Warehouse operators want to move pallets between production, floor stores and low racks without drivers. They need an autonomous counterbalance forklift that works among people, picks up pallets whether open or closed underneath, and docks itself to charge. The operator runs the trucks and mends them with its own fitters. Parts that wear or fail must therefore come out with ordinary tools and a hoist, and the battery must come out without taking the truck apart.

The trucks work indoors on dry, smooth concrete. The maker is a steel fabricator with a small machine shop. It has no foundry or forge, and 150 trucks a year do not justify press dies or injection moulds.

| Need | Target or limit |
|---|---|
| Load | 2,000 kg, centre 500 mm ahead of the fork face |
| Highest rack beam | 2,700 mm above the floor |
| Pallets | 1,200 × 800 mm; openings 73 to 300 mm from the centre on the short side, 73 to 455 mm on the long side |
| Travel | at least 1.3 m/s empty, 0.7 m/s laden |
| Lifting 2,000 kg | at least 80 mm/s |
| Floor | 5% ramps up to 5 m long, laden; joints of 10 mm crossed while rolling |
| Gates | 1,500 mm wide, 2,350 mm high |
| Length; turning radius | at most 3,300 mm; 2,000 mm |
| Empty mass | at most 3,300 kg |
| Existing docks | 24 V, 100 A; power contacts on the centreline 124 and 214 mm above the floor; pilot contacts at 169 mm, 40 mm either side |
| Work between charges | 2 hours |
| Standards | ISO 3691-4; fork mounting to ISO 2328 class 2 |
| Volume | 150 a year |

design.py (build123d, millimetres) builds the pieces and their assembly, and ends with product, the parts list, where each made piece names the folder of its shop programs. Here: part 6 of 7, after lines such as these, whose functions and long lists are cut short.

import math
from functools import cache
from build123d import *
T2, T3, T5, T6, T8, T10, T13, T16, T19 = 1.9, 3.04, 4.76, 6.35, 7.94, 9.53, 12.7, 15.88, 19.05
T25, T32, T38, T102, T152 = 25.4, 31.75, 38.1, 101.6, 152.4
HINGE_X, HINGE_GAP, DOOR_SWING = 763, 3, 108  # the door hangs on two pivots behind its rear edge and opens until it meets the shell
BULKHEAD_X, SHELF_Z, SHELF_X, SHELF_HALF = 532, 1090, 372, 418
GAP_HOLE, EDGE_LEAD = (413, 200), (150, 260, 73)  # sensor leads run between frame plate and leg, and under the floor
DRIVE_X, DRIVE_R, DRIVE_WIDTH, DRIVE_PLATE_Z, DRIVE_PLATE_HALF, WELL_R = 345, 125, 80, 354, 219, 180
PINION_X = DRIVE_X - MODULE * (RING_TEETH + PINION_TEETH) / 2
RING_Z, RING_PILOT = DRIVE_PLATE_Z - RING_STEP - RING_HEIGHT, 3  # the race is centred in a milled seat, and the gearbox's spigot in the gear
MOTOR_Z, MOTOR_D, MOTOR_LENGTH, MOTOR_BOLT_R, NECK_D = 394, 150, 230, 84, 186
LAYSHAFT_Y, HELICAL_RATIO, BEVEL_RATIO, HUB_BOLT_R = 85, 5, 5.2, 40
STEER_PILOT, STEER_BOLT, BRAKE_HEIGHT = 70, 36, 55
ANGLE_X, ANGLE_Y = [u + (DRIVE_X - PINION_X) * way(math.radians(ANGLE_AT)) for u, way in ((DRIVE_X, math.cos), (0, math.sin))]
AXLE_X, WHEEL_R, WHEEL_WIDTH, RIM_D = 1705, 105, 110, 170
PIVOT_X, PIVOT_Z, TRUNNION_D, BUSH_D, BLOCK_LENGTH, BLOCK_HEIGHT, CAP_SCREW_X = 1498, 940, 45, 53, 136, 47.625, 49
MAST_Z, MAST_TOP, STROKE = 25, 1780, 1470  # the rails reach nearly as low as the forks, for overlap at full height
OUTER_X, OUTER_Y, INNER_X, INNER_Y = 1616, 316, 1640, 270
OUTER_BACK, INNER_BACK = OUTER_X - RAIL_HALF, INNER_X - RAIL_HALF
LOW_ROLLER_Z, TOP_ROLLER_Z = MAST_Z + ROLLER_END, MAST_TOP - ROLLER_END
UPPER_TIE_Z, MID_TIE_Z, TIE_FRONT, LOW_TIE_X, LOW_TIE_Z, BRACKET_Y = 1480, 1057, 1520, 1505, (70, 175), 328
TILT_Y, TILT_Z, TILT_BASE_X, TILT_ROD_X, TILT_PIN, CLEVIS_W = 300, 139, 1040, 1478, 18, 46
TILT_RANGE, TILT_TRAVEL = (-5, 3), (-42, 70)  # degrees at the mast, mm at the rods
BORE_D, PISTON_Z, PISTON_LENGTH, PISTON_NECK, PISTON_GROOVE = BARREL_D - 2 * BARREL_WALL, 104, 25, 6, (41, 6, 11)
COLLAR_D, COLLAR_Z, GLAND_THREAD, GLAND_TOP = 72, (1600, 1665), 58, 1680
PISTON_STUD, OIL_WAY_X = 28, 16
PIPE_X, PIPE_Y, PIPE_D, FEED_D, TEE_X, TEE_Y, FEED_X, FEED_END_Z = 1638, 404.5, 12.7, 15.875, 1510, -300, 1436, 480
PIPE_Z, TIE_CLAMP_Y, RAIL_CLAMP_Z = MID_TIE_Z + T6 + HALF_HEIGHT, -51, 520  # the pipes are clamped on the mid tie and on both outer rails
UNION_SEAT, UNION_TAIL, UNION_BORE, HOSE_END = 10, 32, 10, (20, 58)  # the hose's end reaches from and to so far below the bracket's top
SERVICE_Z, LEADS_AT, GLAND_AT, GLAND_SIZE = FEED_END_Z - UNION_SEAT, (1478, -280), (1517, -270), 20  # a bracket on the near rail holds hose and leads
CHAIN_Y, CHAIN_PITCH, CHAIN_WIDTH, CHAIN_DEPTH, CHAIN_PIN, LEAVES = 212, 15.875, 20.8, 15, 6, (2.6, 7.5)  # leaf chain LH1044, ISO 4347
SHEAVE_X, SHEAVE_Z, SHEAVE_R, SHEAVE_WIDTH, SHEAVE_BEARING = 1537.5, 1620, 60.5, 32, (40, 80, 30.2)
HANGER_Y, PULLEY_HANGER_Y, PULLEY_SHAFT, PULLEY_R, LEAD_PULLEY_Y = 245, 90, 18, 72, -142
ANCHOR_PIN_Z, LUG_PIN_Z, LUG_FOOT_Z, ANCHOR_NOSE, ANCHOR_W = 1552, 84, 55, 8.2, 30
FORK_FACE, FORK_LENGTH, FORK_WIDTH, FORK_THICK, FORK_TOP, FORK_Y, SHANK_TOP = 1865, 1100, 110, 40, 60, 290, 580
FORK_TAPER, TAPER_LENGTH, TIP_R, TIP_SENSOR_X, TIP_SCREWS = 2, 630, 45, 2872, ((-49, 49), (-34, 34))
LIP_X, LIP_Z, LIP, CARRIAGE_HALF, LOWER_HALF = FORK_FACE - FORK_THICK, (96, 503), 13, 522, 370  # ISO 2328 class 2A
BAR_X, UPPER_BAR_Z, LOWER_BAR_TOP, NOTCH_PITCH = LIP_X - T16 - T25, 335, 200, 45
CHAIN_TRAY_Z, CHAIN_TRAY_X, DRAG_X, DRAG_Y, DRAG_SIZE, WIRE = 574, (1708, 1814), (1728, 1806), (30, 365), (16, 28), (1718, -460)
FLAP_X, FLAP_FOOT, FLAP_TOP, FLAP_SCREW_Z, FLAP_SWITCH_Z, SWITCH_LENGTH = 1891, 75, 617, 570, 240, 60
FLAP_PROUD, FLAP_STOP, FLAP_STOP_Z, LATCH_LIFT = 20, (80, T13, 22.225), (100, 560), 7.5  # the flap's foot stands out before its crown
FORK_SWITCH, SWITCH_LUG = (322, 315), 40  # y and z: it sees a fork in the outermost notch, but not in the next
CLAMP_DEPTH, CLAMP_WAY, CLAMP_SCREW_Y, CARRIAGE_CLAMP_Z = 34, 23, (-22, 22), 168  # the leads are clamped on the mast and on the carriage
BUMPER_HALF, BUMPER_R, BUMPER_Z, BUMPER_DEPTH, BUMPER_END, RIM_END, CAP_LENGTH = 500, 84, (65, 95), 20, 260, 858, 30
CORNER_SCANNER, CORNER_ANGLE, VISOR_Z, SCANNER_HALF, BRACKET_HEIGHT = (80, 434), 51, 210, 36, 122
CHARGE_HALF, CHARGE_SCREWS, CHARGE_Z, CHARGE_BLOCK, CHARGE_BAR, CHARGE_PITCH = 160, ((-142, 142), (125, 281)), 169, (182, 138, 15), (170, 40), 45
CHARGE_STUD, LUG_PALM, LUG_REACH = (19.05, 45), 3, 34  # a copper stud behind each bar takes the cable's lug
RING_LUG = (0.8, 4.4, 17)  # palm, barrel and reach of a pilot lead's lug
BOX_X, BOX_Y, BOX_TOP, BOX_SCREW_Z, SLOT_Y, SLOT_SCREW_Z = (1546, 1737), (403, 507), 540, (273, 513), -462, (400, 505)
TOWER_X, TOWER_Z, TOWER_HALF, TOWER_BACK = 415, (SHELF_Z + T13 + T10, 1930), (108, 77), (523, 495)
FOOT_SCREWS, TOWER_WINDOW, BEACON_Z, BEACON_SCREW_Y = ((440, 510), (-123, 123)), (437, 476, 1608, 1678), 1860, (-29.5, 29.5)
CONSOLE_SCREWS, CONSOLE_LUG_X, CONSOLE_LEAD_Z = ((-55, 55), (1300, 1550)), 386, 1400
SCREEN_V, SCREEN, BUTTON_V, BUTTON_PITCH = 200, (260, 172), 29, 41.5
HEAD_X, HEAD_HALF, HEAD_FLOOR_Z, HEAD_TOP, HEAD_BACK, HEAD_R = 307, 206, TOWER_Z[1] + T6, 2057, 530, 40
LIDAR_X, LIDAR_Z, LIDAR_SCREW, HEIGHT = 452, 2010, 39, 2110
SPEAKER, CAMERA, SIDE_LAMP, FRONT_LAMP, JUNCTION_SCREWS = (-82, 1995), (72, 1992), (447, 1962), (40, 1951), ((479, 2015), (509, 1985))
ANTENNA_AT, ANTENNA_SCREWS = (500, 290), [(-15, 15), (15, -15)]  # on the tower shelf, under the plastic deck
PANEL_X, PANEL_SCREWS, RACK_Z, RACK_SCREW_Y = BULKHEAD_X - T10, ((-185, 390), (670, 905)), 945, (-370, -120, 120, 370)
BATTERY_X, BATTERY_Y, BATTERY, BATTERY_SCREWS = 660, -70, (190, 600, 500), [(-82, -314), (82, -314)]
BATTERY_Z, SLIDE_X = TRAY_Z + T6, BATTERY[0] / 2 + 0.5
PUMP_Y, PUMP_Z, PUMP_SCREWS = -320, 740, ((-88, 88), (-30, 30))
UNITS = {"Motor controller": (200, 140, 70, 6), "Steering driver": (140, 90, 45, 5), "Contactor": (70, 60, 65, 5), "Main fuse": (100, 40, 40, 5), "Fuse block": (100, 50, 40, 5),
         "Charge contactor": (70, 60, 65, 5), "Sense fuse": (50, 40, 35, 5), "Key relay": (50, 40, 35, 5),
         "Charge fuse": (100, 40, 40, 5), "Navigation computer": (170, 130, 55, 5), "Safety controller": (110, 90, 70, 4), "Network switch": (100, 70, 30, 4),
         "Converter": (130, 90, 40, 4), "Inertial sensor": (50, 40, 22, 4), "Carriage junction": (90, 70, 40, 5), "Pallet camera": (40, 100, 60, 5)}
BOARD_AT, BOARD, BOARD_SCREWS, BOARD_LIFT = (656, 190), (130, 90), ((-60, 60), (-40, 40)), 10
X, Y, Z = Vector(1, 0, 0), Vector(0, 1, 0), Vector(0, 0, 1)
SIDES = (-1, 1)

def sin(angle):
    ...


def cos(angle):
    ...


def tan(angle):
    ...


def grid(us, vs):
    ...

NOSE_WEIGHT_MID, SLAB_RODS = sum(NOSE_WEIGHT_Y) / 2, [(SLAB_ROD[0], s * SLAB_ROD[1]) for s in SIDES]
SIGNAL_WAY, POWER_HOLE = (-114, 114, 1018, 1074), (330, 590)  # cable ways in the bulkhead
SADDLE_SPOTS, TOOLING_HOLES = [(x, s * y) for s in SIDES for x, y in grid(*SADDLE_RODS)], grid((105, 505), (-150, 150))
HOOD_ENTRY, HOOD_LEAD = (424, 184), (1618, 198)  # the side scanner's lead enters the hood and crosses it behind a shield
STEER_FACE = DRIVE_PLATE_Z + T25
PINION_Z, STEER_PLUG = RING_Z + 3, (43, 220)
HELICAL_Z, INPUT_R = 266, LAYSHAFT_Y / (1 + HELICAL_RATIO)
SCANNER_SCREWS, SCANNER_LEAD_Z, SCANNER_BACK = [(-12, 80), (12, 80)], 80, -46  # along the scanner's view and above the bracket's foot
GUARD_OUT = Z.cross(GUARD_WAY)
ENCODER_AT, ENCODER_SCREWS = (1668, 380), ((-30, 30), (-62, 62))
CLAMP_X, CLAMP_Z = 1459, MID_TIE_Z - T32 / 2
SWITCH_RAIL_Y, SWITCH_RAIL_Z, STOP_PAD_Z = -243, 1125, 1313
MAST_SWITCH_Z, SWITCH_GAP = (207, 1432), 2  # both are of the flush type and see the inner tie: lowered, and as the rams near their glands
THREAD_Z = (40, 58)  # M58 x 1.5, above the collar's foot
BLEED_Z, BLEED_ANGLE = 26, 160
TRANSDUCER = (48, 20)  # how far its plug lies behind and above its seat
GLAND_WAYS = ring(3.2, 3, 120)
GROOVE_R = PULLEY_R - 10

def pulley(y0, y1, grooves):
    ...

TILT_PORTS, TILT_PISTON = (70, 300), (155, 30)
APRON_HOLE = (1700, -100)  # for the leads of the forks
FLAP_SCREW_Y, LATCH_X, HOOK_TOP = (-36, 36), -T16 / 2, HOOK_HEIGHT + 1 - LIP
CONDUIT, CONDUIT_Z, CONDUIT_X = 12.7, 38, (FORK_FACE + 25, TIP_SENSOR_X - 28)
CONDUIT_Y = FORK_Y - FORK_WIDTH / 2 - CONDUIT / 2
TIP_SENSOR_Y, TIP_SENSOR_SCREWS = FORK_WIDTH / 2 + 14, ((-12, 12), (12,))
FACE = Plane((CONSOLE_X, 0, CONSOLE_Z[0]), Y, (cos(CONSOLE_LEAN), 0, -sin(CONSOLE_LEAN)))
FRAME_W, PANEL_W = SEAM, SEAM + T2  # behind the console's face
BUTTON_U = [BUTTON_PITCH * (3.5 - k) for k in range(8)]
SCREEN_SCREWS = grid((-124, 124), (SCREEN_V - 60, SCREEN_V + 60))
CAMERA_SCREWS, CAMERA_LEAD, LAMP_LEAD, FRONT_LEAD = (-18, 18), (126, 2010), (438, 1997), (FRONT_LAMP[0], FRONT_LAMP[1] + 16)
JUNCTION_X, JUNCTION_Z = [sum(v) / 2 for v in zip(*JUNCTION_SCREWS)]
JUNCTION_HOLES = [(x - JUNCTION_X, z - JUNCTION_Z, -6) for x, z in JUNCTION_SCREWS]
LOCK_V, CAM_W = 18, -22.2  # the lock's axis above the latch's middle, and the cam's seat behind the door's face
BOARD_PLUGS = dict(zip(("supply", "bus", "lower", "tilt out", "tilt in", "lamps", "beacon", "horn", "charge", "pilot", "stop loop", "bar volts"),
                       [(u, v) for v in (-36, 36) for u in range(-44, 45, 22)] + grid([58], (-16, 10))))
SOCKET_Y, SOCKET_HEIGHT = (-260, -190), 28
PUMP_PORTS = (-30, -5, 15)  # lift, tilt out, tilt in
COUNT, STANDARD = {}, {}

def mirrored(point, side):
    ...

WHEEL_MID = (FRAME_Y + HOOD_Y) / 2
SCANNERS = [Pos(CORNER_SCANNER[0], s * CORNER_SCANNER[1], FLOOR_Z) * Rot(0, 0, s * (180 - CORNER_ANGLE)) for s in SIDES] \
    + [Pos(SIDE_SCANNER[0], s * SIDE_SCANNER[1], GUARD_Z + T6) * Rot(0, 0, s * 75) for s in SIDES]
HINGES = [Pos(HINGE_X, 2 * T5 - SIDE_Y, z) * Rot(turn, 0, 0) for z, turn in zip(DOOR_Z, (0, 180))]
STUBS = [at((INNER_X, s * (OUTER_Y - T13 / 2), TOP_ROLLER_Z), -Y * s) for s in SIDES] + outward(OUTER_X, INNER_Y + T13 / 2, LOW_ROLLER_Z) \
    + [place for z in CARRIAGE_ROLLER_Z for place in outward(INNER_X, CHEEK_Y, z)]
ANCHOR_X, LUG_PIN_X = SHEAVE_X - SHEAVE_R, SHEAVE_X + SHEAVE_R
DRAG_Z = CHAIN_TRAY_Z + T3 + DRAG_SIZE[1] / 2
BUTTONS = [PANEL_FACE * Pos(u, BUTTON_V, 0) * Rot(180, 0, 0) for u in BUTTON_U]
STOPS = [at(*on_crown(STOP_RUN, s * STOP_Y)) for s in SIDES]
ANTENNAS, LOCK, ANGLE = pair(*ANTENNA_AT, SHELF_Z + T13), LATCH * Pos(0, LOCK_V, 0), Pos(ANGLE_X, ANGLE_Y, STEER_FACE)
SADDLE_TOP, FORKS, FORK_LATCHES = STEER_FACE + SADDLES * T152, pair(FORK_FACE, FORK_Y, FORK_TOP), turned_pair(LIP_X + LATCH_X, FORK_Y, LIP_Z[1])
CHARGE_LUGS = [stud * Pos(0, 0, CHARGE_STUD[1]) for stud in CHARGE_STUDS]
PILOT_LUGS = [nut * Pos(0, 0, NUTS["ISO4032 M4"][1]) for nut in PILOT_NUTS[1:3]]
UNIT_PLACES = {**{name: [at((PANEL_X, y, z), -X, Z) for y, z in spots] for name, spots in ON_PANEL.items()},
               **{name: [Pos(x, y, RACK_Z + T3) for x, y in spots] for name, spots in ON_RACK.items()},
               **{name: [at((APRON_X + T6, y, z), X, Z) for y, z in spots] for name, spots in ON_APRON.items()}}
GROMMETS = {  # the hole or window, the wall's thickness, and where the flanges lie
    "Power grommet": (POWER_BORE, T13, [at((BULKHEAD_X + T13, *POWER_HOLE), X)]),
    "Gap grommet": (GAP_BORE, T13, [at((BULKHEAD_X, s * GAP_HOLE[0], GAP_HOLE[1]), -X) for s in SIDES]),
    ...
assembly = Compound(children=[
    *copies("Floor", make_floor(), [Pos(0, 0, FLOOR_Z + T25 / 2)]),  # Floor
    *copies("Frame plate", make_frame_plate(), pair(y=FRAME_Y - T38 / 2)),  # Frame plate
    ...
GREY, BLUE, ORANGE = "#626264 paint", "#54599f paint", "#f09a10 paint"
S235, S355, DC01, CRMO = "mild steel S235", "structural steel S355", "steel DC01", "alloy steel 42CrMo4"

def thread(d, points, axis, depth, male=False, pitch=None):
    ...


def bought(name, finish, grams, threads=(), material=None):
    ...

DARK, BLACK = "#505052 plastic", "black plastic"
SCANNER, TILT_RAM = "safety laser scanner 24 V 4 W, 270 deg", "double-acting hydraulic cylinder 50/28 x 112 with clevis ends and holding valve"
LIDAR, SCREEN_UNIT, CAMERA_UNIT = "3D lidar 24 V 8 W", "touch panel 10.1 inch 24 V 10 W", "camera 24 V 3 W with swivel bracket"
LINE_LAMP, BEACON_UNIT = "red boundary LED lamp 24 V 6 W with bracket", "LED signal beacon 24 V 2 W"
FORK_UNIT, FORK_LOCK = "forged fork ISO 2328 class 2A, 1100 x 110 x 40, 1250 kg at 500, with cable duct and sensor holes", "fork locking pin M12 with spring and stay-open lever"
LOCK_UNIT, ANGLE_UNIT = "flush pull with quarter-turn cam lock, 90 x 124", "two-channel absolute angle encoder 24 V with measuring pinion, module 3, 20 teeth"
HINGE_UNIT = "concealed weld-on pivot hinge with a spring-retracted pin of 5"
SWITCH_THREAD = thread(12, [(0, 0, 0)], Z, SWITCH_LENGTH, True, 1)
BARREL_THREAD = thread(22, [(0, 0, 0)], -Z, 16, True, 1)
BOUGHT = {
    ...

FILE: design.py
    "Slotted screw": bought("slotted countersunk screw M6 x 25", "zinc steel", 6, thread(6, [(0, 0, -3.7)], -Z, 21.3, True), S235),
    "Pilot lug": bought("insulated ring lug 0.75 mm2 M4", "tin", 1, material="copper"),
    "Charge lug": bought("tube cable lug 35 mm2 M8", "tin", 15, material="copper"),
    "Fuse block": bought("fuse block 24 V with fuses of 60 A, 20 A and 10 A and a return bar", BLACK, 200),
    "Navigation computer": bought("navigation computer 24 V 35 W with Wi-Fi", "aluminium", 1500),
    "Safety controller": bought("two-channel safety controller 24 V 5 W with speed monitor, safe telegrams and forced-guided relay outputs", "yellow plastic", 400),
    "Network switch": bought("Ethernet switch 24 V 4 W, eight ports", BLACK, 300),
    "Converter": bought("isolated converter 24 V to 24 V 300 W, fused, with remote on/off", "aluminium", 700),
    "Inertial sensor": bought("inertial sensor 24 V 1 W, CAN, with a two-channel slope output steadied by its gyros", "aluminium", 70),
    "Carriage junction": bought("Ethernet sensor junction box 24 V with six inputs, two of them sent as safe telegrams, inclinometer and a second port", DARK, 300),
    "Pallet camera": bought("depth camera 24 V 5 W", DARK, 400),
    "Board spacer": bought("hexagon spacer M3 x 10, male-female", "brass", 2, thread(3, [(0, 0, 0)], -Z, 5, True) + thread(3, [(0, 0, BOARD_LIFT)], -Z, 7)),
    "Height encoder": bought("two-channel draw-wire encoder 3.5 m, 24 V", "aluminium", 1200),
    "Terminal box": bought("terminal box, six ways", DARK, 150, thread(5, [(0, 0, z) for z in SLOT_SCREW_Z], X, 10)),
    "Safety edge": bought("pressure-sensitive safety edge 20 x 30, self-adhesive, two channels", "#444446 rubber", 900, material="rubber EPDM"),
    "Scanner body": bought(SCANNER, "#4fb0f0 plastic", 220),
    "Scanner cage": bought(SCANNER, GREY, 90, [t for s in SIDES for t in thread(4, [(x, s * SCANNER_HALF, z) for x, z in SCANNER_SCREWS], -Y * s, 7)]),
    "Scanner display": bought(SCANNER, "#f09a10 plastic", 2),
    "Scanner window": bought(SCANNER, "#262628 plastic", 60),
    "Lidar base": bought(LIDAR, "#b8b8ba paint", 600),
    "Lidar head": bought(LIDAR, DARK, 250),
    "Screen": bought(SCREEN_UNIT, DARK, 1200, thread(4, [(u, v - SCREEN_V, 0) for u, v in SCREEN_SCREWS], -Z, 6)),
    "Screen glass": bought(SCREEN_UNIT, "#f0f0f0 plastic", 80),
    "Key switch": bought("key switch 22 mm, two contacts, 24 V 5 A", "#8a8a8c paint", 60, BARREL_THREAD),
    "Reset button": bought("push button 22 mm yellow, 24 V 3 A", "#d0c020 plastic", 35, BARREL_THREAD),
    "Start button": bought("push button 22 mm green, 24 V 3 A", "#10a020 plastic", 35, BARREL_THREAD),
    "Release button": bought("push button 22 mm blue, 24 V 3 A", "#1820c0 plastic", 35, BARREL_THREAD),
    "Service port": bought("panel socket 22 mm (Ethernet, USB, pendant)", "#8a8a8c paint", 30, BARREL_THREAD),
    "Mode selector": bought("selector switch 22 mm, 24 V 3 A", "#303032 plastic", 40, BARREL_THREAD),
    "Stop button": bought("emergency stop switch 22 mm, two break contacts, 24 V 5 A", "#c0281e plastic", 50, BARREL_THREAD),
    "Panel nut": bought("panel nut M22 x 1", "steel", 8, thread(22, [(0, 0, 0)], Z, 5, False, 1)),
    "Speaker": bought("voice speaker 100 mm, 24 V 5 W, with adhesive gasket", "#303032 plastic", 200),
    "Antenna": bought("low-profile Wi-Fi antenna 2.4 and 5.8 GHz for metal surfaces", BLACK, 40),
    "Head junction": bought("potted distribution block 24 V 4 A, four ways", BLACK, 50, thread(4, JUNCTION_HOLES, Z, 12)),
    "Camera body": bought(CAMERA_UNIT, "#707072 paint", 200, thread(4, [(u, 0, 0) for u in CAMERA_SCREWS], Z, 6)),
    "Camera lens": bought(CAMERA_UNIT, "#c8c8ca plastic", 10),
    "Line lamp": bought(LINE_LAMP, "#3e3e40 paint", 260, thread(6, [(0, 0, 0)], Z, 9)),
    "Line lens": bought(LINE_LAMP, "#a83028 plastic", 5),
    "Beacon base": bought(BEACON_UNIT, "white plastic", 70),
    "Beacon lens": bought(BEACON_UNIT, "#10d018 plastic", 30),
    "Door latch": bought(LOCK_UNIT, "#6a6a6c paint", 280),
    "Lock barrel": bought(LOCK_UNIT, "#6a6a6c paint", 40, thread(6, [(0, 0, CAM_W - 2.5)], Z, 13)),
    "Latch cam": bought("offset cam for a quarter-turn latch", "zinc steel", 50),
    "Hinge eye": bought(HINGE_UNIT, BLUE, 40, material=S235),
    "Hinge pin": bought(HINGE_UNIT, BLUE, 30, material=S235),
    "Cover fastener": bought("flush cover fastener cup 78 x 40", "#6a6a6c plastic", 60),
    "Drag chain": bought("drag chain 10 x 20 inside, R39, with end brackets", "#6a6a6c plastic", 150),
    "Fork latch": bought(FORK_LOCK, "zinc steel", 22, thread(12, [(0, 0, 6)], Z, HOOK_TOP - 6, True)),
    "Fork pin": bought(FORK_LOCK, "zinc steel", 38),
    "Flap switch": bought("inductive proximity switch M12 x 1, range 8 mm, 24 V", "steel", 35, SWITCH_THREAD),
    **{name: bought("inductive proximity switch M12 x 1 for flush mounting in steel, range 4 mm, 24 V", "steel", 35, SWITCH_THREAD) for name in ("Mast switch", "Fork switch")},
    "Tip sensor": bought("photoelectric sensor 24 V", DARK, 25, thread(3, [(u, TIP_SENSOR_Y, v) for u, v in grid(*TIP_SENSOR_SCREWS)], -Y, 8)),
}
PLANNED = {"Tray": thread(20, [(*p, T25 / 2) for p in SLAB_RODS], -Z, T25), "Drive plate": thread(16, [(*p, T25) for p in SADDLE_SPOTS], -Z, T25),
           "Lower tie": thread(12, [(-T16 / 2, SWITCH_RAIL_Y, MAST_SWITCH_Z[0])], X, T16, pitch=1), "Service bracket": thread(GLAND_SIZE, [(*GLAND_AT, T8 / 2)], -Z, T8, pitch=1.5),
           "Switch rail": thread(12, [(-T16 / 2, 0, MAST_SWITCH_Z[1] - SWITCH_RAIL_Z)], X, T16, pitch=1),
           "Switch lug": thread(12, [(-T16 / 2, 0, SWITCH_LUG / 2)], X, T16, pitch=1),
           "Ram rod": thread(16, [(0, 0, 0)], Z, 33), "Ram piston": thread(16, [(0, 0, PISTON_LENGTH + PISTON_NECK + 4)], Z, PISTON_STUD - 4, True),
           "Ram collar": thread(GLAND_THREAD, [(0, 0, THREAD_Z[0])], Z, THREAD_Z[1] - THREAD_Z[0], False, 1.5),
           "Ram gland": thread(GLAND_THREAD, [(0, 0, THREAD_Z[0])], Z, THREAD_Z[1] + 3 - THREAD_Z[0], True, 1.5)}


def each(*names):
    """All copies of the pieces named; "Name-2" is that copy, and "Name-3:6" a run of them."""
    out = []
    for name in ", ".join(names).split(", "):
        piece, _, numbers = name.partition("-")
        first, _, last = numbers.partition(":")
        out += [f"{piece}-{k}" for k in range(int(first or 1), int(last or first or COUNT[piece]) + 1)]
    return out


def joined(kind, *links):
    """Each link is (these, those): one to all, or as many to as many, in turn."""
    out = []
    for these, those in links:
        these, those = each(these), each(those)
        out += [[these[k * len(these) // len(those)], other, kind] for k, other in enumerate(those)]
    return out


def put(names, way=Z, travel=300, **more):
    return {"put": [names] if names.startswith("@") else each(names), "from": list(way), "travel": travel, **more}


def lay(names, *moves):
    """Put in along several straight moves, given from its place outward."""
    return {"put": [names] if names.startswith("@") else each(names), "path": [list(m) for m in moves]}


def both_sides(names, travel=200, way=1):
    """The first half of the copies come from the near side, the rest from the far side; way -1: from the middle."""
    all_of = each(names)
    half = len(all_of) // 2
    return [{"put": part, "from": [0, s * way, 0], "travel": travel} for s, part in zip(SIDES, (all_of[:half], all_of[half:]))]


def along(names, places, travel=40):
    """Each copy along its own z, or against it if travel is negative."""
    return [put(name, Plane(place).z_dir * math.copysign(1, travel), abs(travel)) for name, place in zip(each(names), places)]


def group(name, *steps):
    return {"group": name, "steps": [one for step in steps for one in (step if isinstance(step, list) else [step])]}


def hinge(name, on, moves, point, axis, **more):
    return {"name": name, "type": "hinge", "on": on, "moves": moves, "at": list(point), "axis": list(axis), **more}


def slide(name, on, moves, point, axis, low, high):
    return {**hinge(name, on, moves, point, axis, range=[low, high]), "type": "slide"}

# ---------------------------------------------------------------- cables and hoses
# 24 V battery, 230 Ah, fuse 355 A; its plug behind the door is the isolator. Drive rail, behind the main contactor (70 mm2, 400 A, for 302 A rated and 520 A for seconds):
#   traction motor 2.2 kW, 110 A, 300 A peak: Motor controller-2, three cores of 25 mm2 up the steering axis, with leads for its spring brake (2 A) and encoder;
#   pump motor 3.5 kW, 175 A: Motor controller-1, three cores of 35 mm2; steering servo 400 W, 17 A, 45 A peak: fuse 60 A, two cores of 10 mm2, Steering driver, motor and encoder lead.
# Key rail, taken ahead of the main contactor: fuse 10 A, 1.5 mm2, Key relay, whose coil the Converter feeds, and from there to the key input of all three drivers.
#   It keeps their logic alive through a stop and precharges each DC link through 20 ohm (1.3 A, 95 % in 1.2 s); the main contactor closes only once all three report ready.
# Charge rail: the charge bars with their studs, 100 A, 35 mm2, both through the two-pole Charge contactor, and plus through a fuse of 125 A. Bars and pilot contacts carry
#   no voltage of the truck's: the interface board closes that contactor only while the charger sends its code through the two pilot leads, and only once it has put over 21 V on the bars.
#   The board reads both through optocouplers. The bars are tapped at the contactor, by 120 mm of 6 mm2 each, to the Sense fuse (2 x 1 A), and two cores of 0.5 mm2 go on from there.
# Control rail, fuse 20 A, two cores of 2.5 mm2, Converter, 24 V 12 A, which the key switch turns on and off: computer, network switch, safety controller, interface board,
#   screen, the far head junction (lidar, camera), the carriage junction, and through their leads each sensor.
#   Safety controller, inputs: both stop buttons, key switch, push buttons, pendant port, four scanners, safety edge, the main contactor's mirror contact,
#   the drivers' ready contacts, the traction encoder's second output, angle encoder, height encoder, both mast switches, the pressure transducer and the inertial sensor's slope output.
#   The fork switches reach it as safe telegrams from the carriage junction, which the computer passes on unread.
#   Its outputs: the main contactor's coil, safe torque off at all three drivers, and two relay contacts in series in the valves' supply. A stop opens them all:
#   the drives are cut, the brake falls in, and lowering and tilt valves shut.
#   Its limits: 1.5 m/s empty, 0.8 m/s laden, 0.4 m/s laden down a slope of 2 % or more, 0.3 m/s with the forks over 500 or the wheel turned past 45 degrees;
#   lifting ends at 12.5 MPa (2200 kg), or at 9.7 MPa (1650 kg) unless both fork switches see their forks, and creeps above the upper mast switch.
#   Interface board: three valve coils (1 A each, behind the stop loop), the near head junction (lamps), beacon, speaker and charge contactor.
#   CAN, with its ground, isolated at the drivers and the battery: drivers, board, battery, inertial sensor. Ethernet: lidar, head camera, screen, carriage junction and one service port; USB: the computer's port.
#   The carriage junction takes both flap switches, both tip sensors and both fork switches, and passes the pallet camera on through its second port.

RED = "red rubber"
HOSE_D, HOSE_BEND = 17, 100  # lift hose EN 857 2SC DN10, which bends to 90 inside; the radius is its centre line's


def lead(d, *stops, finish="black rubber", radius=None):
    """A cable through corners, rounded to 3.4 diameters or to its own radius. A name among the stops says which body carries those that follow."""
    body, spots = "chassis", []
    for stop in stops:
        if isinstance(stop, str):
            body = stop
        else:
            spots += [(body, Vector(p)) for p in (stop if isinstance(stop, list) else [stop])]
    ways = [(b - a).normalized() for (_, a), (_, b) in zip(spots, spots[1:])]
    through = []
    for (body, here), come, go in zip(spots, [ways[0], *ways], [*ways, ways[-1]]):
        reach = (radius or 3.4 * d) * tan(come.get_angle(go) / 2)
        through += [[body, list(here - come * reach), list(come)], [body, list(here + go * reach), list(go)]][:2 if reach > 0.5 else 1]
    return {"d": d, "finish": finish, "through": through}


def plug(name, end, across=0, reach=45, copy=1):
    """A unit's socket, and the corner in front of it."""
    length, _, height, _ = UNITS[name]
    return [(UNIT_PLACES[name][copy - 1] * Pos(end * (length / 2 - 11), across, height + out)).position for out in (0, reach)]


def rack(name, end, across, z):
    """From a socket on the control rack up to the height z."""
    point = plug(name, end, across)[0] if name in UNITS else Vector(*BOARD_AT, RACK_Z + T3 + BOARD_LIFT + 1.6) + Vector(*BOARD_PLUGS[name]) + X * across
    return [point, Vector(point.X, point.Y, z)]


def forward(name, across, y, x, z=1032):
    """From the rack through the bulkhead's window in the lane y, as far as x."""
    return [*rack(name, 1, across, z + 8), (566, y, z), (x, y, z)]


def tower(name, across, y, x, top):
    """Up the tower in the lane x, y."""
    return [*forward(name, across, y, x, 1062 - (478 - x) / 3), (x, y, top)]


def gap(name, across, side, x, z):
    """From the rack down between the slabs and the side shell."""
    return [*rack(name, 1, across, 1045), (x, side * GAP_HOLE[0], 1045), (x, side * GAP_HOLE[0], z)]


def link(d, one, other, z=1050):
    return lead(d, rack(*one, z), rack(*other, z)[::-1])


def behind(place, depth, reach):
    return [(place * Pos(0, 0, -out)).position for out in (depth + reach, depth)]


BATTERY_PLUG = Vector(BATTERY_X, BATTERY_Y + SOCKET_Y[1], BATTERY_Z + BATTERY[2] + SOCKET_HEIGHT / 2)


def power_cables():
    (hole_y, hole_z), fuses = POWER_HOLE, lambda end, across, reach: plug("Fuse block", end, across, reach)
    poles = [[BATTERY_PLUG + X * u, (BATTERY_X + u, hole_y + u, BATTERY_PLUG.Z), (BATTERY_X + u, hole_y + u, hole_z), (front, hole_y + u, hole_z)] for u, front in ((-15, 404), (15, 380))]
    pump, traction = [lambda end, across, reach=50, copy=copy: plug("Motor controller", end, across, reach, copy) for copy in (1, 2)]
    main, charge, relay = [lambda end, across, reach, name=name: plug(name, end, across, reach) for name in ("Contactor", "Charge contactor", "Key relay")]

    def bar(k, y, top):
        lug = (CHARGE_LUGS[k] * Pos(LUG_REACH, 0, 6)).position
        return [lug, (lug.X, y, lug.Z), (lug.X, y, 325), (285, y, 325), (285, y, top)]

    cables = [
        lead(15.5, poles[0], plug("Main fuse", -1, 0, 78)[::-1], finish=RED), lead(15.5, plug("Main fuse", 1, -6, 85), main(-1, -12, 60)[::-1], finish=RED),
        lead(15.5, main(1, -12, 75), traction(-1, 50, 70)[::-1], finish=RED), lead(15.5, poles[1], (380, 200, 700), traction(-1, 20, 72)[::-1]),
        lead(11, traction(-1, -20, 42), pump(-1, 20, 42)[::-1], finish=RED), lead(11, traction(-1, -45, 55), pump(-1, -10, 55)[::-1]),
        lead(7, main(1, 2, 30), fuses(1, -13, 55)[::-1], finish=RED), lead(6, plug("Main fuse", 1, 0, 25), fuses(1, 0, 25)[::-1], finish=RED),
        lead(7, traction(-1, 35, 30), fuses(-1, -10, 60)[::-1]),
        lead(7, fuses(1, 7, 37), plug("Steering driver", -1, -5, 32)[::-1], finish=RED), lead(7, fuses(1, 15, 37), plug("Steering driver", -1, 5, 32)[::-1]),
        lead(11, bar(1, 232, 700), charge(-1, 12, 100)[::-1], finish=RED), lead(11, bar(0, 246, 770), charge(-1, -12, 110)[::-1]),
        lead(11, charge(1, 14, 45), plug("Charge fuse", -1, 0, 70)[::-1], finish=RED), lead(11, plug("Charge fuse", 1, 0, 50), plug("Main fuse", 1, 8, 50)[::-1], finish=RED),
        lead(11, charge(1, -14, 75), traction(-1, 5, 90)[::-1]),
        lead(5, charge(-1, 21, 22), plug("Sense fuse", 1, 10, 52)[::-1], finish=RED), lead(5, charge(-1, -21, 22), plug("Sense fuse", 1, -10, 52)[::-1]),
        lead(8, forward("Converter", 0, 100, 402), fuses(-1, 10, 80)[::-1]),
        lead(4, fuses(-1, -17, 25), relay(-1, 8, 30)[::-1], finish=RED), lead(4, forward("Converter", 12, 20, 436), (436, 147, 1010), (436, 147, 740), relay(-1, -8, 51)[::-1]),
        *[lead(4, relay(1, across, 50), key[::-1], finish=RED) for across, key in ((-10, pump(-1, -45, 30)), (0, traction(-1, -58, 22)), (10, plug("Steering driver", -1, -30, 35)))]]
    for s, d, across, reach in ((1, 8, -15, 170), (-1, 6, -30, 185)):  # steering motor and its encoder
        cables.append(lead(d, [(PINION_X, s * STEER_PLUG[0], z) for z in (STEER_FACE + STEER_PLUG[1], 750)], plug("Steering driver", 1, across, reach)[::-1]))
    for k in (-1, 0, 1):
        box, crown = (DRIVE_X + 20 * k, 85), traction(1, 12 * k - 45)[0]
        cables += [lead(10, "steering head", (*box, MOTOR_Z + MOTOR_LENGTH - 5), (*box, 710), (DRIVE_X + 12 * k, 12, 790), (DRIVE_X + 12 * k, 12, 820),
                        "chassis", (DRIVE_X + 12 * k, 12, crown.Z), (DRIVE_X + 70, crown.Y, crown.Z), crown),
                   lead(11, pump(1, 20 * k - 30, 120 + 14 * k), (336 - 14 * k, PUMP_Y, 900 + 20 * k), (BULKHEAD_X - 136, PUMP_Y, 900 + 20 * k))]
    driver = lambda across: [(DRIVE_X + 60, *tuple(traction(1, across)[0])[1:]), traction(1, across)[0]]
    for s, r, z, out, u, end in ((-1, MOTOR_D / 2, 32, 98, -5, driver(-10)), (1, 42, BRAKE_HEIGHT + 14, 64, 5, driver(10)),  # brake, and the encoder's two outputs
                                 (-1, 42, BRAKE_HEIGHT + 14, 64, -14, forward("Safety controller", 4, -30, DRIVE_X - 14)[::-1])):
        z += MOTOR_Z + MOTOR_LENGTH
        cables.append(lead(6, "steering head", (DRIVE_X, s * r, z), (DRIVE_X, s * out, z), (DRIVE_X, s * out, 735), (DRIVE_X + u, -4, 790), (DRIVE_X + u, -4, 820),
                           "chassis", (DRIVE_X + u, -4, 900), end))
    return cables


def control_cables():
    computer, safety, switch = "Navigation computer", "Safety controller", "Network switch"
    cables = [
        link(6, ("Converter", -1, -25), (computer, -1, 50), 1080), link(6, ("Converter", -1, -15), (safety, -1, 30), 1090), link(5, ("Converter", -1, -5), (switch, -1, 20), 1085),
        link(5, ("Converter", -1, 10), ("supply", 0, 0), 1015), link(6, (computer, -1, 30), (switch, -1, -20), 1028), link(5, (computer, -1, -40), (safety, -1, 10), 1075),
        link(5, (computer, -1, 40), ("bus", 0, 0), 1095), link(5, (computer, -1, -50), ("Inertial sensor", -1, 0), 1100),
        link(5, (safety, -1, -38), ("Inertial sensor", 1, 0)),  # the slope signal
        lead(5, rack(computer, 1, 55, 1085), (700, 415, 1085), (700, 415, 830), (BATTERY_X, 300, 830), (BATTERY_X, 200, BATTERY_PLUG.Z), BATTERY_PLUG),
        lead(6, forward(computer, -50, -62, 400), plug("Motor controller", 1, 35, 56)[::-1]),
        lead(6, plug("Motor controller", 1, 55, 25), plug("Motor controller", 1, 35, 25, 2)[::-1]), lead(6, plug("Motor controller", 1, 55, 25, 2), plug("Steering driver", 1, 20, 50)[::-1]),
        lead(5, forward(safety, 36, 70, 420), (420, 335, 1032), plug("Contactor", 1, 15, 41)[::-1]),
        lead(5, forward("charge", 0, 90, 405), (405, 370, 1010), plug("Charge contactor", 1, 0, 56)[::-1]),
        link(5, (safety, 1, -38), ("stop loop", 0, 0), 1104), lead(4, forward("bar volts", 0, 106, 392), (392, 395, 1000), (392, 395, 720), plug("Sense fuse", -1, 0, 60)[::-1]),
        lead(5, forward(safety, 0, -40, 412), plug("Motor controller", 1, -55, 40)[::-1]), lead(5, forward(safety, 8, 50, 412), plug("Motor controller", 1, 20, 40, 2)[::-1]),
        lead(5, forward(safety, 16, 60, 428), plug("Steering driver", 1, 32, 49)[::-1]),
        lead(5, forward(safety, -4, 40, 300), (300, ANGLE_Y, 900), (300, ANGLE_Y, 560), (ANGLE_X, ANGLE_Y, 520), (ANGLE_X, ANGLE_Y, STEER_FACE + 72)),
        lead(4, gap(safety, 28, 1, 770, 208), (490, GAP_HOLE[0], 204), (480, 400, 292), (*EDGE_LEAD[:2], 292), EDGE_LEAD, (BUMPER_DEPTH - 0.1, *EDGE_LEAD[1:])),
        lead(6, gap(safety, -28, -1, 830, 215), (BOX_X[0] + 21, -420, 215), (BOX_X[0] + 21, -420, 300), (BOX_X[0] + 21, SLOT_Y, 340), (BOX_X[0] + 21, SLOT_Y, SLOT_SCREW_Z[0] - 12)),
        lead(5, (BOX_X[0] + 2 * T3 + 30, -475, 440), (1603, -475, 440), (1603, -485, ENCODER_AT[1]), (ENCODER_AT[0] - 29, -485, ENCODER_AT[1]))]
    for s, place in zip(SIDES, PILOT_LUGS):  # each pilot contact has its own lead and its own pole on the board
        lug, y, x = (place * Pos(RING_LUG[2], 0, RING_LUG[1] / 2)).position, 262 + 2 * s, 118 + 2 * s
        pad, *run = forward("pilot", 2.54 * s, 80 + 2 * s, 275 + 2 * s)
        cables.append(lead(3, pad + Z * 4, run, (275, y, 900), (275, y, 305), (125, y, 305), (x, 200, 280), (x, 100, CHARGE_Z),
                           (x, lug.Y + 11, CHARGE_Z), lug + Y * 11, lug))
    for k, name in enumerate(("lower", "tilt out", "tilt in")):
        y = PUMP_Y + 42 * (k - 1)
        cables.append(lead(5, forward(name, 0, -72 - 8 * k, 300), (300, y, 940), (300, y, PUMP_Z + 28), (BULKHEAD_X - 183, y, PUMP_Z + 28)))
    for n, s in enumerate(SIDES):
        corner, side = [[(SCANNERS[k] * Pos(x, 0, SCANNER_LEAD_Z)).position for x in (-80, -27)] for k in (n, n + 2)]
        stop = [(STOPS[n] * Pos(x, 0, -32)).position for x in (110, 10)]
        cables += [lead(6, gap(safety, 20 * s, s, 800, 198), (490, s * GAP_HOLE[0], 197), (480, s * 410, 295), (170, s * 350, 295), corner),
                   lead(6, gap(safety, 12 * s, s, 815, 190), (1480, s * 422, 190), (1530, s * HOOD_ENTRY[0], HOOD_ENTRY[1]), (1612, s * HOOD_ENTRY[0], HOOD_ENTRY[1]), (HOOD_LEAD[0], s * 480, HOOD_LEAD[1]),
                        (HOOD_LEAD[0], s * 576, HOOD_LEAD[1]), (side[1].X - 65, s * 568, side[1].Z), (side[1].X - 8, s * 555, side[1].Z), side[1]),
                   lead(5, rack(safety, -1, 25 * s - 5, 1110), stop)]
    return cables


def tower_cables():
    computer, safety, switch = "Navigation computer", "Safety controller", "Network switch"
    screen = lambda y: (FACE.from_local_coords((0, 162, PANEL_W + 36)).X, y, CONSOLE_LEAD_Z + 12)
    box = lambda s, u, v, y: [(JUNCTION_X + u, s * out, JUNCTION_Z + v) for out in (HEAD_HALF - T3 - 12, y)]
    cables = [
        lead(7, tower(switch, -24, 0, 436, CONSOLE_LEAD_Z + 12), screen(0)), lead(5, tower("Converter", -12, 10, 436, CONSOLE_LEAD_Z + 12), screen(10)),
        lead(5, tower("beacon", 0, 0, 452, BEACON_Z), (TOWER_X, 0, BEACON_Z)), lead(7, tower(switch, -16, 0, 464, 1950), (LIDAR_X + 6, 0, LIDAR_Z)),
        lead(4, tower("horn", 0, -12, 452, 1975), (430, SPEAKER[0], SPEAKER[1]), (HEAD_X + T3 + 34, *SPEAKER)),
        lead(5, tower(switch, -8, 24, 452, 1975), (440, 80, 1985), (390, *CAMERA_LEAD), (HEAD_X - 28, *CAMERA_LEAD), (HEAD_X - 28, CAMERA[0] + 36, CAMERA[1])),
        lead(5, tower("Converter", -24, 30, 470, 1975), box(1, 0, 0, 120)[::-1]), lead(5, tower("lamps", 0, -30, 470, 1975), box(-1, 0, 0, 120)[::-1]),
        lead(4, box(1, -12, -12, 120), (LIDAR_X - 6, 60, 1975), (LIDAR_X - 6, 0, 1975), (LIDAR_X - 6, 0, LIDAR_Z)),
        lead(4, box(1, 12, 12, 150), (390, CAMERA_LEAD[0] + 6, CAMERA_LEAD[1]), (HEAD_X - 22, CAMERA_LEAD[0] + 6, CAMERA_LEAD[1]), (HEAD_X - 22, CAMERA[0] + 36, CAMERA[1])),
        lead(5, box(-1, 0, -16, 130), (380, -75, 1966), (370, FRONT_LEAD[0], 1966), (340, *FRONT_LEAD), (HEAD_X - 37.2, *FRONT_LEAD))]
    for s in SIDES:
        cables += [lead(5, box(-1, -12, -3 - 5 * s, 160), (SIDE_LAMP[0], 160 * s, LAMP_LEAD[1]), (SIDE_LAMP[0], s * (HEAD_HALF + 12), LAMP_LEAD[1]),
                        (SIDE_LAMP[0], s * (HEAD_HALF + 34.6), SIDE_LAMP[1] + 12.4)),
                   lead(3, rack(computer, 1, 8 * s, SHELF_Z + T13 + 6), [(ANTENNA_AT[0] + u, s * ANTENNA_AT[1], SHELF_Z + T13 + 6) for u in (60, 24)])]
    ports = {4: (switch, 7), 5: (computer, 20)}  # the other devices and the pendant's port go to the safety controller, and the key also to the converter
    for k, source in [*[(k, ports.get(k, (safety, 2 * k - 36))) for k in range(len(BUTTONS))], (0, ("Converter", 34))]:
        y, z = BUTTON_U[k] / 9, CONSOLE_LEAD_Z - 8 + 5 * (source[0] == "Converter")
        cables.append(lead(4, tower(*source, y, 444, z), (396, y, z), behind(BUTTONS[k], 42, 26)))
    return cables


def mast_cables():
    junction, bed, cables = "Carriage junction", GROOVE_R + 6, []
    duct = lambda s, y, z, front, drop: [(front, s * y, drop), (487, s * y, drop), (487, s * y, z)]
    for k, s in enumerate(SIDES):  # supply and data for the carriage
        y, lane, down = LEAD_PULLEY_Y + 6.5 * s, 331.5 - 6.5 * s, LEADS_AT[0] + 6.5 * s
        socket = plug(junction, -1, 6.5 * s - 12)[0]
        cables.append(lead(12, forward(("Converter", "Network switch")[k], 24, -98 + 50 * k, 285 - 14 * k), (285 - 14 * k, -200, 900), duct(-1, lane, 186, 285 - 14 * k, 305),
                           (1330, -lane, 186), (down - 30, -lane + 30, 250), "outer mast", (down, LEADS_AT[1], SERVICE_Z - 30), (down, LEADS_AT[1], 965), (CLAMP_X - CLAMP_WAY, y, 965), (CLAMP_X - CLAMP_WAY, y, UPPER_TIE_Z + 30),
                           "inner mast", over(bed, y), "carriage", (SHEAVE_X + bed, y, 70), (BAR_X - CLAMP_WAY, y, 70), (BAR_X - CLAMP_WAY, y, socket.Z), socket))
    tail, gauge = INNER_BACK - T25 - T13 - SWITCH_GAP - SWITCH_LENGTH - 8, (TEE_Y, PIPE_Z + 14 + TRANSDUCER[1])
    runs = ((SERVICE_Z + 50, [(1445, SWITCH_RAIL_Y, SERVICE_Z + 50), (1445, SWITCH_RAIL_Y, MAST_SWITCH_Z[0]), (tail, SWITCH_RAIL_Y, MAST_SWITCH_Z[0])]),
            (990, [(x, SWITCH_RAIL_Y, z) for x, z in ((1452, 1005), (1452, PIPE_Z + 24), (1512, PIPE_Z + 30), (1512, 1350), (1452, 1390), (1452, MAST_SWITCH_Z[1]), (tail, MAST_SWITCH_Z[1]))]),
            (985, [(1446, -262, 1000), (1446, -262, gauge[1]), (1446, *gauge), (TEE_X - TRANSDUCER[0], *gauge)]))
    for k, ((top, run), (u, v)) in enumerate(zip(runs, GLAND_WAYS)):  # mast switches and pressure transducer: a loop hangs below the gland, with 75 to spare at full back tilt
        z, grip = 182 + 7 * k, (GLAND_AT[0] + u, GLAND_AT[1] + v)
        cables.append(lead(4, forward("Safety controller", -12 - 4 * k, -20 - 5 * k, 312), (312, -215, 900), duct(-1, 311, z, 312, 290), (1330, -311, z),
                           (1390, -265, 215 + 7 * k), (1485, -262, 240 + 7 * k), "outer mast", (*grip, SERVICE_Z - 60), (*grip, top), run))
    port = lambda k: [(BULKHEAD_X - out, PUMP_Y + PUMP_PORTS[k], PUMP_Z - 25) for out in (147, 212)]
    outlet = Vector(port(0)[0])  # the lift hose swings round the tank and over the nose weight into the duct
    cables.append(lead(HOSE_D, outlet, outlet - X * (HOSE_BEND + 1), (outlet.X - HOSE_BEND - 1, -356, 305), (450, -356, 305), (518, -347, 197), (900, -336, 208), (1300, -336, 208),
                       (FEED_X, TEE_Y, 230), "outer mast", (FEED_X, TEE_Y, SERVICE_Z - HOSE_END[1]), radius=HOSE_BEND))
    for k, x in enumerate(TILT_PORTS):  # the hoses of both cylinders meet in a tee at the valve's port
        for s, side in zip(SIDES, ("near", "far")):
            y, z = 309 + 11 * k, 213
            way = duct(s, y, z, BULKHEAD_X - 212, 350) if s < 0 else [(BULKHEAD_X - 212, -290, 400 + 14 * k), (BULKHEAD_X - 212, -190, 400 + 14 * k), (490, -190, 400 + 14 * k), (490, y, 400 + 14 * k), (490, y, z)]
            cables.append(lead(10, port(k + 1), way, (TILT_BASE_X, s * y, z), f"{side} tilt barrel", (TILT_BASE_X + x, s * TILT_Y, z), (TILT_BASE_X + x, s * TILT_Y, TILT_Z + 32)))
    cables.append(lead(5, "carriage", plug(junction, 1, 24, 40), plug("Pallet camera", 1, -30, 20)[::-1]))
    for s in SIDES:  # each fork switch's lead rounds the carriage's cheek in front and runs in above the camera
        back, (y, z), socket = LIP_X - SWITCH_GAP - SWITCH_LENGTH - 8, FORK_SWITCH, plug(junction, 1, -14 * s, 20)
        cables.append(lead(3.5, "carriage", (back, s * y, z), (back - 17, s * y, z), (back - 17, s * y, z - 37), (LIP_X - 28, s * 250, z - 37), (LIP_X - 28, s * 192, z - 37),
                           (1745, s * 185, z + 30), (1745, socket[0].Y, z + 30), socket[::-1]))
    turn = DRAG_Y[1] + (DRAG_X[1] - DRAG_X[0]) / 2
    for s in SIDES:
        for k, z in enumerate((DRAG_Z - 3, DRAG_Z + 3)):
            up, x = (APRON_HOLE[0], APRON_HOLE[1] + 3 * (2 * k + s - 1)), LIP_X + 8 + 6 * k
            chain = [(DRAG_X[0] + (DRAG_X[1] - DRAG_X[0]) * (1 - cos(a)) / 2, s * (DRAG_Y[1] + (turn - DRAG_Y[1]) * sin(a)), z) for a in range(0, 181, 45)]
            ends = [(x, s * 222, FLAP_SWITCH_Z), (LIP_X - 28, s * 222, FLAP_SWITCH_Z), (LIP_X - 28, s * FORK_Y, FLAP_SWITCH_Z), (LIP_X - 8, s * FORK_Y, FLAP_SWITCH_Z)], \
                   [(x, s * CONDUIT_Y, CONDUIT_Z + 1), (TIP_SENSOR_X - 22.4, s * CONDUIT_Y, CONDUIT_Z + 1)]
            cables.append(lead(3.5, "carriage", plug(junction, 1, 3 * (2 * k + s - 1), 19), (*up, 450), (*up, z), (up[0], 0, z), (DRAG_X[0], 0, z), chain,
                               (DRAG_X[1], s * 222, z), (x, s * 222, z), ends[k]))
    wire = lead(1, (*WIRE, ENCODER_AT[1] + 74), "carriage", (*WIRE, CHAIN_TRAY_Z), finish="stainless steel")
    chains = [lead(CHAIN_DEPTH, "outer mast", (ANCHOR_X, s * CHAIN_Y, ANCHOR_PIN_Z + 2 * CHAIN_PITCH + 7), "inner mast", over(SHEAVE_R, s * CHAIN_Y),
                   "carriage", (LUG_PIN_X, s * CHAIN_Y, LUG_PIN_Z + 2 * CHAIN_PITCH + 7), finish="blackened steel") for s in SIDES]
    return [*cables, wire, *chains]


def over(radius, y):
    """Corners that lay a cable over a pulley on the sheave shaft."""
    crown = [(SHEAVE_X - radius / cos(15) * cos(a), y, SHEAVE_Z + radius / cos(15) * sin(a)) for a in range(15, 180, 30)]
    return [(SHEAVE_X - radius, y, SHEAVE_Z - 6), *crown, (SHEAVE_X + radius, y, SHEAVE_Z - 6)]


CABLES = power_cables() + control_cables() + tower_cables() + mast_cables()

if __name__ == "__main__":
    HOODS, OUTER_RAILS, INNER_RAILS = "Near hood, Far hood", "Near outer rail, Far outer rail", "Near inner rail, Far inner rail"
    BODIES = {
        "chassis": [],
        "steering head": each("Slewing gear, Ring screw, Gearbox, Traction stator, Traction brake, Traction encoder, Motor screw"),
        "drive wheel": each("Gearbox output, Drive wheel, Wheel screw"),
        "layshaft": each("Gearbox layshaft"),
        "rotor": each("Gearbox input, Traction rotor"),
        "pinion": each("Steering shaft, Steering pinion, Pinion washer, Pinion screw"),
        "angle pinion": each("Angle pinion"),
        "door": each("Door, Hinge pin, Door latch, Latch screw"),
        "lock": each("Lock barrel, Latch cam, Cam washer, Cam screw"),
        "outer mast": each(OUTER_RAILS, "Roller stub-1:2, Roller cover-1:2, Roller screw-1:4, Upper tie, Mid tie, Lower tie, Mast foot, Mast switch, Mast switch nut, Pressure transducer",
                           "Pivot bracket, Trunnion, Near shield, Far shield, Switch rail, Ram seat, Ram base, Ram barrel, Near elbow, Far elbow, Ram collar, Breather, Ram gland",
                           "Gland ring, Rod seal, Rod wiper, Ram strap, Strap screw, Tee block, Tee screw, Near pipe, Far pipe, Feed pipe, Lead clamp-1, Clamp screw-1:2",
                           "Service bracket, Service grommet, Bulkhead union, Union lock nut, Hose end, Cable gland, Clamp plate, Pipe clamp, Pipe screw",
                           "Chain anchor, Anchor lock nut, Anchor nut, Chain end-1:2, Chain pin-1:2, Chain clip-1:2, Tilt bush-3:4, Tilt pin-3:4, Tilt clip-3:4"),
        "inner mast": each(INNER_RAILS, "Roller stub-3:4, Roller cover-3:4, Roller screw-5:8, Guide ring, Carriage stop-1:2, Head plate, Head gusset, Head band, Sheave hanger",
                           "Pulley hanger, Inner tie, Tie block, Stop pad, Sheave shaft, Shaft clip, Sheave bearing inner, Sheave spacer, Ram rod, Ram piston, Piston seal, Rod screw"),
        "carriage": each("Roller stub-5:10, Roller cover-5:10, Roller screw-9:20",
                         "Carriage cheek, Carriage stop-3:4, Upper bar, Upper lip, Lower bar, Lower lip, Backrest pad, Chain lug, Chain end-3:4, Chain pin-3:4, Chain clip-3:4, Lead clamp-2, Clamp screw-3:4",
                         "Apron, Apron grommet, Drag nut, Hose bracket, Lead step, Bracket screw, Carriage junction, Pallet camera, Apron screw, Chain tray, Chain tray screw, Drag chain, Drag screw",
                         "Drag end screw, Backrest hoop, Backrest post, Backrest rail, Backrest bar, Backrest screw, Fork, Fork latch, Conduit, Conduit bush",
                         "Pallet flap, Flap stop, Flap screw, Flap switch, Switch lug, Fork switch, Switch nut, Tip shoe, Tip sensor, Shoe screw, Sensor screw"),
        "lead pulley": each("Lead pulley"),
        "hose pulley": each("Hose pulley"),
    }
    JOINTS = [
        hinge("steer", "chassis", "steering head", (DRIVE_X, 0, RING_Z), Z, range=[-90, 90]),
        hinge("drive", "steering head", "drive wheel", (DRIVE_X, 0, DRIVE_R), Y),
        hinge("layshaft", "steering head", "layshaft", (DRIVE_X, LAYSHAFT_Y, HELICAL_Z), Z),
        hinge("rotor", "steering head", "rotor", (DRIVE_X, 0, MOTOR_Z), Z),
        hinge("pinion", "chassis", "pinion", (PINION_X, 0, PINION_Z), Z),
        hinge("angle pinion", "chassis", "angle pinion", (ANGLE_X, ANGLE_Y, RING_Z), Z),
        hinge("door", "chassis", "door", HINGES[0].position, Z, range=[0, DOOR_SWING], after={"lock": 90}, holds_by=["Latch cam-1", "Door strip-1"]),
        hinge("lock", "door", "lock", LOCK.position, -Y, range=[0, 90], holds_by=["Lock barrel-1", "Door latch-1"]),
        hinge("tilt", "chassis", "outer mast", (PIVOT_X, 0, PIVOT_Z), Y, range=list(TILT_RANGE), after={"lift": 150}),  # the controller lifts the forks off the floor first
        slide("lift", "outer mast", "inner mast", (INNER_X, 0, MAST_Z), Z, 0, STROKE),
        slide("carriage", "inner mast", "carriage", (INNER_X, 0, LOW_ROLLER_Z), Z, 0, STROKE),
        hinge("lead pulley", "inner mast", "lead pulley", (SHEAVE_X, LEAD_PULLEY_Y, SHEAVE_Z), Y),
        hinge("hose pulley", "inner mast", "hose pulley", (SHEAVE_X, -LEAD_PULLEY_Y, SHEAVE_Z), Y),
    ]
    for n, s, side in ((1, -1, "near"), (2, 1, "far")):
        BODIES |= {f"{side} wheel": each(f"Wheel hub-{n}, Tyre band-{n}, Load tyre-{n}, Wheel bearing outer-{2 * n - 1}:{2 * n}"), f"{side} sheave": each(f"Sheave-{n}, Sheave bearing outer-{n}"),
                   f"{side} tilt barrel": each(f"Tilt barrel-{n}"), f"{side} tilt rod": each(f"Tilt rod-{n}"), f"{side} fork pin": each(f"Fork pin-{n}")}
        JOINTS += [hinge(f"{side} wheel", "chassis", f"{side} wheel", (AXLE_X, s * WHEEL_MID, WHEEL_R), Y),
                   hinge(f"{side} sheave", "inner mast", f"{side} sheave", (SHEAVE_X, s * CHAIN_Y, SHEAVE_Z), Y),
                   hinge(f"{side} tilt barrel", "chassis", f"{side} tilt barrel", (TILT_BASE_X, s * TILT_Y, TILT_Z), Y),
                   slide(f"{side} tilt rod", f"{side} tilt barrel", f"{side} tilt rod", (TILT_ROD_X, s * TILT_Y, TILT_Z), X, *TILT_TRAVEL),
                   slide(f"{side} fork pin", "carriage", f"{side} fork pin", FORK_LATCHES[n - 1].position, Z, 0, LATCH_LIFT)]
    for n, (stub, carrier) in enumerate(zip(STUBS, ["outer mast"] * 2 + ["inner mast"] * 2 + ["carriage"] * 6), 1):
        BODIES[f"roller {n}"] = each(f"Mast roller-{n}")
        JOINTS.append(hinge(f"roller {n}", carrier, f"roller {n}", stub.position, Y))

    JOINS = joined(
        "weld",
        ("Floor", "Frame plate, Near shell, Far shell, Bulkhead, Rear beam, Drive web, Charge post"),
        ("Bulkhead", "Frame plate, Near shell, Far shell, Drive web, Drive plate, Tower shelf"),
        ("Rear beam", "Frame plate, Tilt lug"), ("Cross tie", "Frame plate"), ("Drive plate", "Drive web"),
        ("Frame plate", "Inner cheek"), ("Frame plate", "Trunnion block"), (HOODS, "Inner cheek"), (HOODS, "Outer cheek"), (HOODS, "Leg"),
        ("Leg block", "Inner cheek"), ("Leg block", "Leg"), ("Leg block", HOODS), (HOODS, "Well shield"),
        ("Near shell", "Leg-1, Panel tab-1:2, Charge post-1, Door strip, Hinge eye"), ("Far shell", "Leg-2, Panel tab-3:4, Charge post-2"), ("Door", "Hinge pin"),
        ("Box wall", "Inner cheek-1, Box roof, Slot strip"),
        ("Bumper carrier", "Bumper rim, Scanner bracket-1:2"), ("Scanner bracket-1:2", "Near visor, Far visor"),
        ("Guard sole", "Guard wall"), ("Guard sole", "Guard back"), ("Guard sole", "Scanner bracket-3:4"), ("Guard roof", "Near guard skirt, Far guard skirt"),
        ("Tower column", "Tower back, Tower foot, Tower top"), ("Console panel", "Console rim, Console frame"), ("Console back", "Console lug"),
        ("Head floor", "Head hoop, Lid post, Lidar stand"),
        (f"{OUTER_RAILS}, {INNER_RAILS}", "Roller stub-1:4"), (OUTER_RAILS, "Ram seat"), (f"{INNER_RAILS}, Carriage cheek", "Carriage stop"),
        ("Upper tie", f"{OUTER_RAILS}, Near shield, Far shield, Switch rail"), ("Mid tie", f"{OUTER_RAILS}, Pivot bracket, Clamp plate-1"),
        (OUTER_RAILS, "Clamp plate-2:3"), ("Near outer rail", "Service bracket"),
        (OUTER_RAILS, "Mast foot"), (OUTER_RAILS, "Pivot bracket"), ("Lower tie", "Mast foot"), ("Pivot bracket", "Trunnion"),
        ("Ram barrel", "Ram base"), ("Ram barrel", "Ram collar"), ("Ram base", "Near elbow, Far elbow"),
        ("Head plate", f"{INNER_RAILS}, Head band, Head gusset, Sheave hanger, Pulley hanger"), (INNER_RAILS, "Sheave hanger"), ("Far inner rail", "Stop pad"),
        ("Sheave hanger", "Head gusset"), ("Head band", "Head gusset"),
        (INNER_RAILS, "Tie block"), ("Inner tie", "Tie block"),
        ("Upper bar", "Carriage cheek, Upper lip, Switch lug"), ("Lower bar", "Carriage cheek, Lower lip"), ("Upper lip", "Backrest pad"), ("Apron", "Carriage cheek"),
        ("Carriage cheek", "Chain lug"), ("Carriage cheek-1", "Roller stub-5, Roller stub-7, Roller stub-9"), ("Carriage cheek-2", "Roller stub-6, Roller stub-8, Roller stub-10"),
        ("Backrest hoop", "Backrest post, Backrest rail, Backrest bar"), ("Backrest rail", "Backrest bar"),
        ("Pallet flap", "Flap stop"),
    ) + joined(
        "press", ("Guard back", "Grommet"), ("Wheel hub", "Tyre band"), ("Wheel hub", "Wheel bearing outer"), ("Sheave", "Sheave bearing outer"), ("Tilt lug, Mast foot", "Tilt bush"),
        ("Trunnion block", "Bush dowel"), ("Trunnion block", "Cap dowel"), ("Guard wall", "Skirt nut"), ("Box wall", "Box nut"), ("Rear panel", "Deck nut"), ("Tower column", "Console nut"), ("Lidar stand", "Lidar nut"),
        ("Control rack", "Computer nut, Module nut"), ("Chain tray", "Drag nut-1:2"), ("Pallet flap", "Drag nut-3:4"),
        ("Bulkhead", "Power grommet, Gap grommet"), ("Tower shelf", "Pin grommet"), ("Scanner bracket, Head hoop", "Scanner grommet"), ("Head hoop", "Head grommet-1:2"),
        ("Lidar stand", "Head grommet-3"), ("Console back", "Console grommet"), ("Apron", "Apron grommet"), ("Floor", "Floor grommet"), (HOODS, "Hood grommet"),
        ("Bumper rim", "Rim grommet"), ("Head hoop", "Lamp grommet"), ("Conduit", "Conduit bush"), ("Service bracket", "Service grommet"),
    ) + joined(
        "snap", ("Chain pin", "Chain clip"),
    ) + joined(
        "crimp", ("Tee block", "Near pipe, Far pipe, Feed pipe"), ("Near elbow", "Near pipe"), ("Far elbow", "Far pipe"), ("Bulkhead union", "Feed pipe"),  # cutting rings under union nuts
    ) + joined(
        "clamp", ("Far pipe", "Pipe clamp-1, Pipe clamp-3:4, Pipe clamp-6"), ("Near pipe", "Pipe clamp-2, Pipe clamp-5"),
    ) + joined(
        "glue", ("Nose cover", "Nose insert"), ("Bumper rim", "Safety edge"), ("Head hoop", "Speaker"), ("Top cover", "Cover fastener"), ("Screen", "Screen glass"),
        ("Nose cover", "Nose pin"), ("Bulkhead", "Duct trim, Window trim"), ("Rear beam", "Beam trim"), ("Tower shelf", "Shelf trim"), ("Head floor", "Head trim"),
    ) + joined("linked", ("Chain end", "Chain pin"), ("Chain anchor, Chain lug", "Chain pin"))  # a loose pin through the eyes of end link and anchor, kept by its clip

    def edge_steps(names):
        """Grommets and trim go in from the side of their flange."""
        return [step for name in names.split(", ") for step in along(name, [GROMMETS[k.split("-")[0]][2][int(k.split("-")[1]) - 1] for k in each(name)], 25)]

    def roller_steps(first, last):
        """The stubs are welded in bare; the bearings go on when the weldment is cold and painted."""
        ways = [(n, Plane(STUBS[n - 1]).z_dir) for n in range(first, last + 1)]
        return [put(f"Roller stub-{n}", way, 50) for n, way in ways] + [
            put(name, way, 50) for n, way in ways for name in (f"Mast roller-{n}", f"Roller cover-{n}", f"Roller screw-{2 * n - 1}:{2 * n}")]

    def wheel_steps(n, s):
        first, second = f"-{2 * n - 1}", f"-{2 * n}"
        return [group(f"wheel {n}", put(f"Wheel hub-{n}"), put(f"Tyre band-{n}, Load tyre-{n}", Y * s, 120), put(f"Wheel sleeve-{n}", Y * s, 120),
                      *[step for k, way in ((first, Y * s), (second, -Y * s)) for step in (put(f"Wheel bearing outer{k}, Wheel bearing inner{k}", way, 40), put(f"Wheel spacer{k}", way, 30))]),
                put(f"@wheel {n}", X, 300), put(f"Axle-{n}", Y * s, 160)]

    def scanner_steps(n):
        place = Plane(SCANNERS[n - 1])
        return [put(f"Scanner grommet-{n}", -place.x_dir, 10), put(f"Scanner body-{n}, Scanner cage-{n}, Scanner display-{n}, Scanner window-{n}", place.x_dir, 160),
                put(f"Scanner screw-{4 * n - 3}:{4 * n - 2}", -place.y_dir, 12), put(f"Scanner screw-{4 * n - 1}:{4 * n}", place.y_dir, 12)]

    def guard_steps(n, s, skirt):
        return [group(f"guard {n}", put(f"Guard sole-{n}"), put(f"Guard back-{n}"), put(f"Grommet-{n}", Y * s, 20), put(f"Guard wall-{n}"),
                      put(f"Skirt nut-{2 * n - 1}:{2 * n}", -mirrored(GUARD_OUT, s), 8), put(f"Scanner bracket-{n + 2}"), scanner_steps(n + 2)),
                put(f"@guard {n}", Y * s), put(f"Guard screw-{3 * n - 2}:{3 * n}", Y * s, 18),
                group(f"guard cover {n}", put(skirt), put(f"Guard roof-{n}")), put(f"@guard cover {n}", Z, 160),
                put(f"Guard strip-{n}", mirrored(GUARD_OUT, s), 20), put(f"Skirt screw-{2 * n - 1}:{2 * n}", mirrored(GUARD_OUT, s), 20)]

    def ram_steps(n, s, elbow):
        return [group(f"piston {n}", put(f"Ram rod-{n}"), put(f"Ram piston-{n}", -Z, 50), put(f"Guide ring-{n}", -Z, 30), put(f"Piston seal-{n}", -Z, 30)),
                group(f"gland {n}", put(f"Ram gland-{n}"), put(f"Gland ring-{n}", -Z, 80), put(f"Rod seal-{n}", Z, 30), put(f"Rod wiper-{n}", Z, 30)),
                group(f"ram {n}", put(f"Ram barrel-{n}"), put(f"Ram base-{n}", -Z, 50), put(f"Ram collar-{n}", Z, 50), put(elbow, X, 40),
                      put(f"@piston {n}", Z, 1600), put(f"@gland {n}", Z, 200), put(f"Breather-{n}", (cos(BLEED_ANGLE), s * sin(BLEED_ANGLE), 0), 30))]

    def sheave_steps(n, s, pulley):
        return [group(f"sheave {n}", put(f"Sheave-{n}"), put(f"Sheave bearing outer-{n}, Sheave bearing inner-{n}", Y * s, 50), put(f"Sheave spacer-{n}", Y * s, 30), put(pulley, -Y * s, 30)),
                lay(f"@sheave {n}", -Z * 150, -X * 200), put(f"Sheave shaft-{n}", Y * s, 220), put(f"Shaft clip-{n}", -Z, 30)]
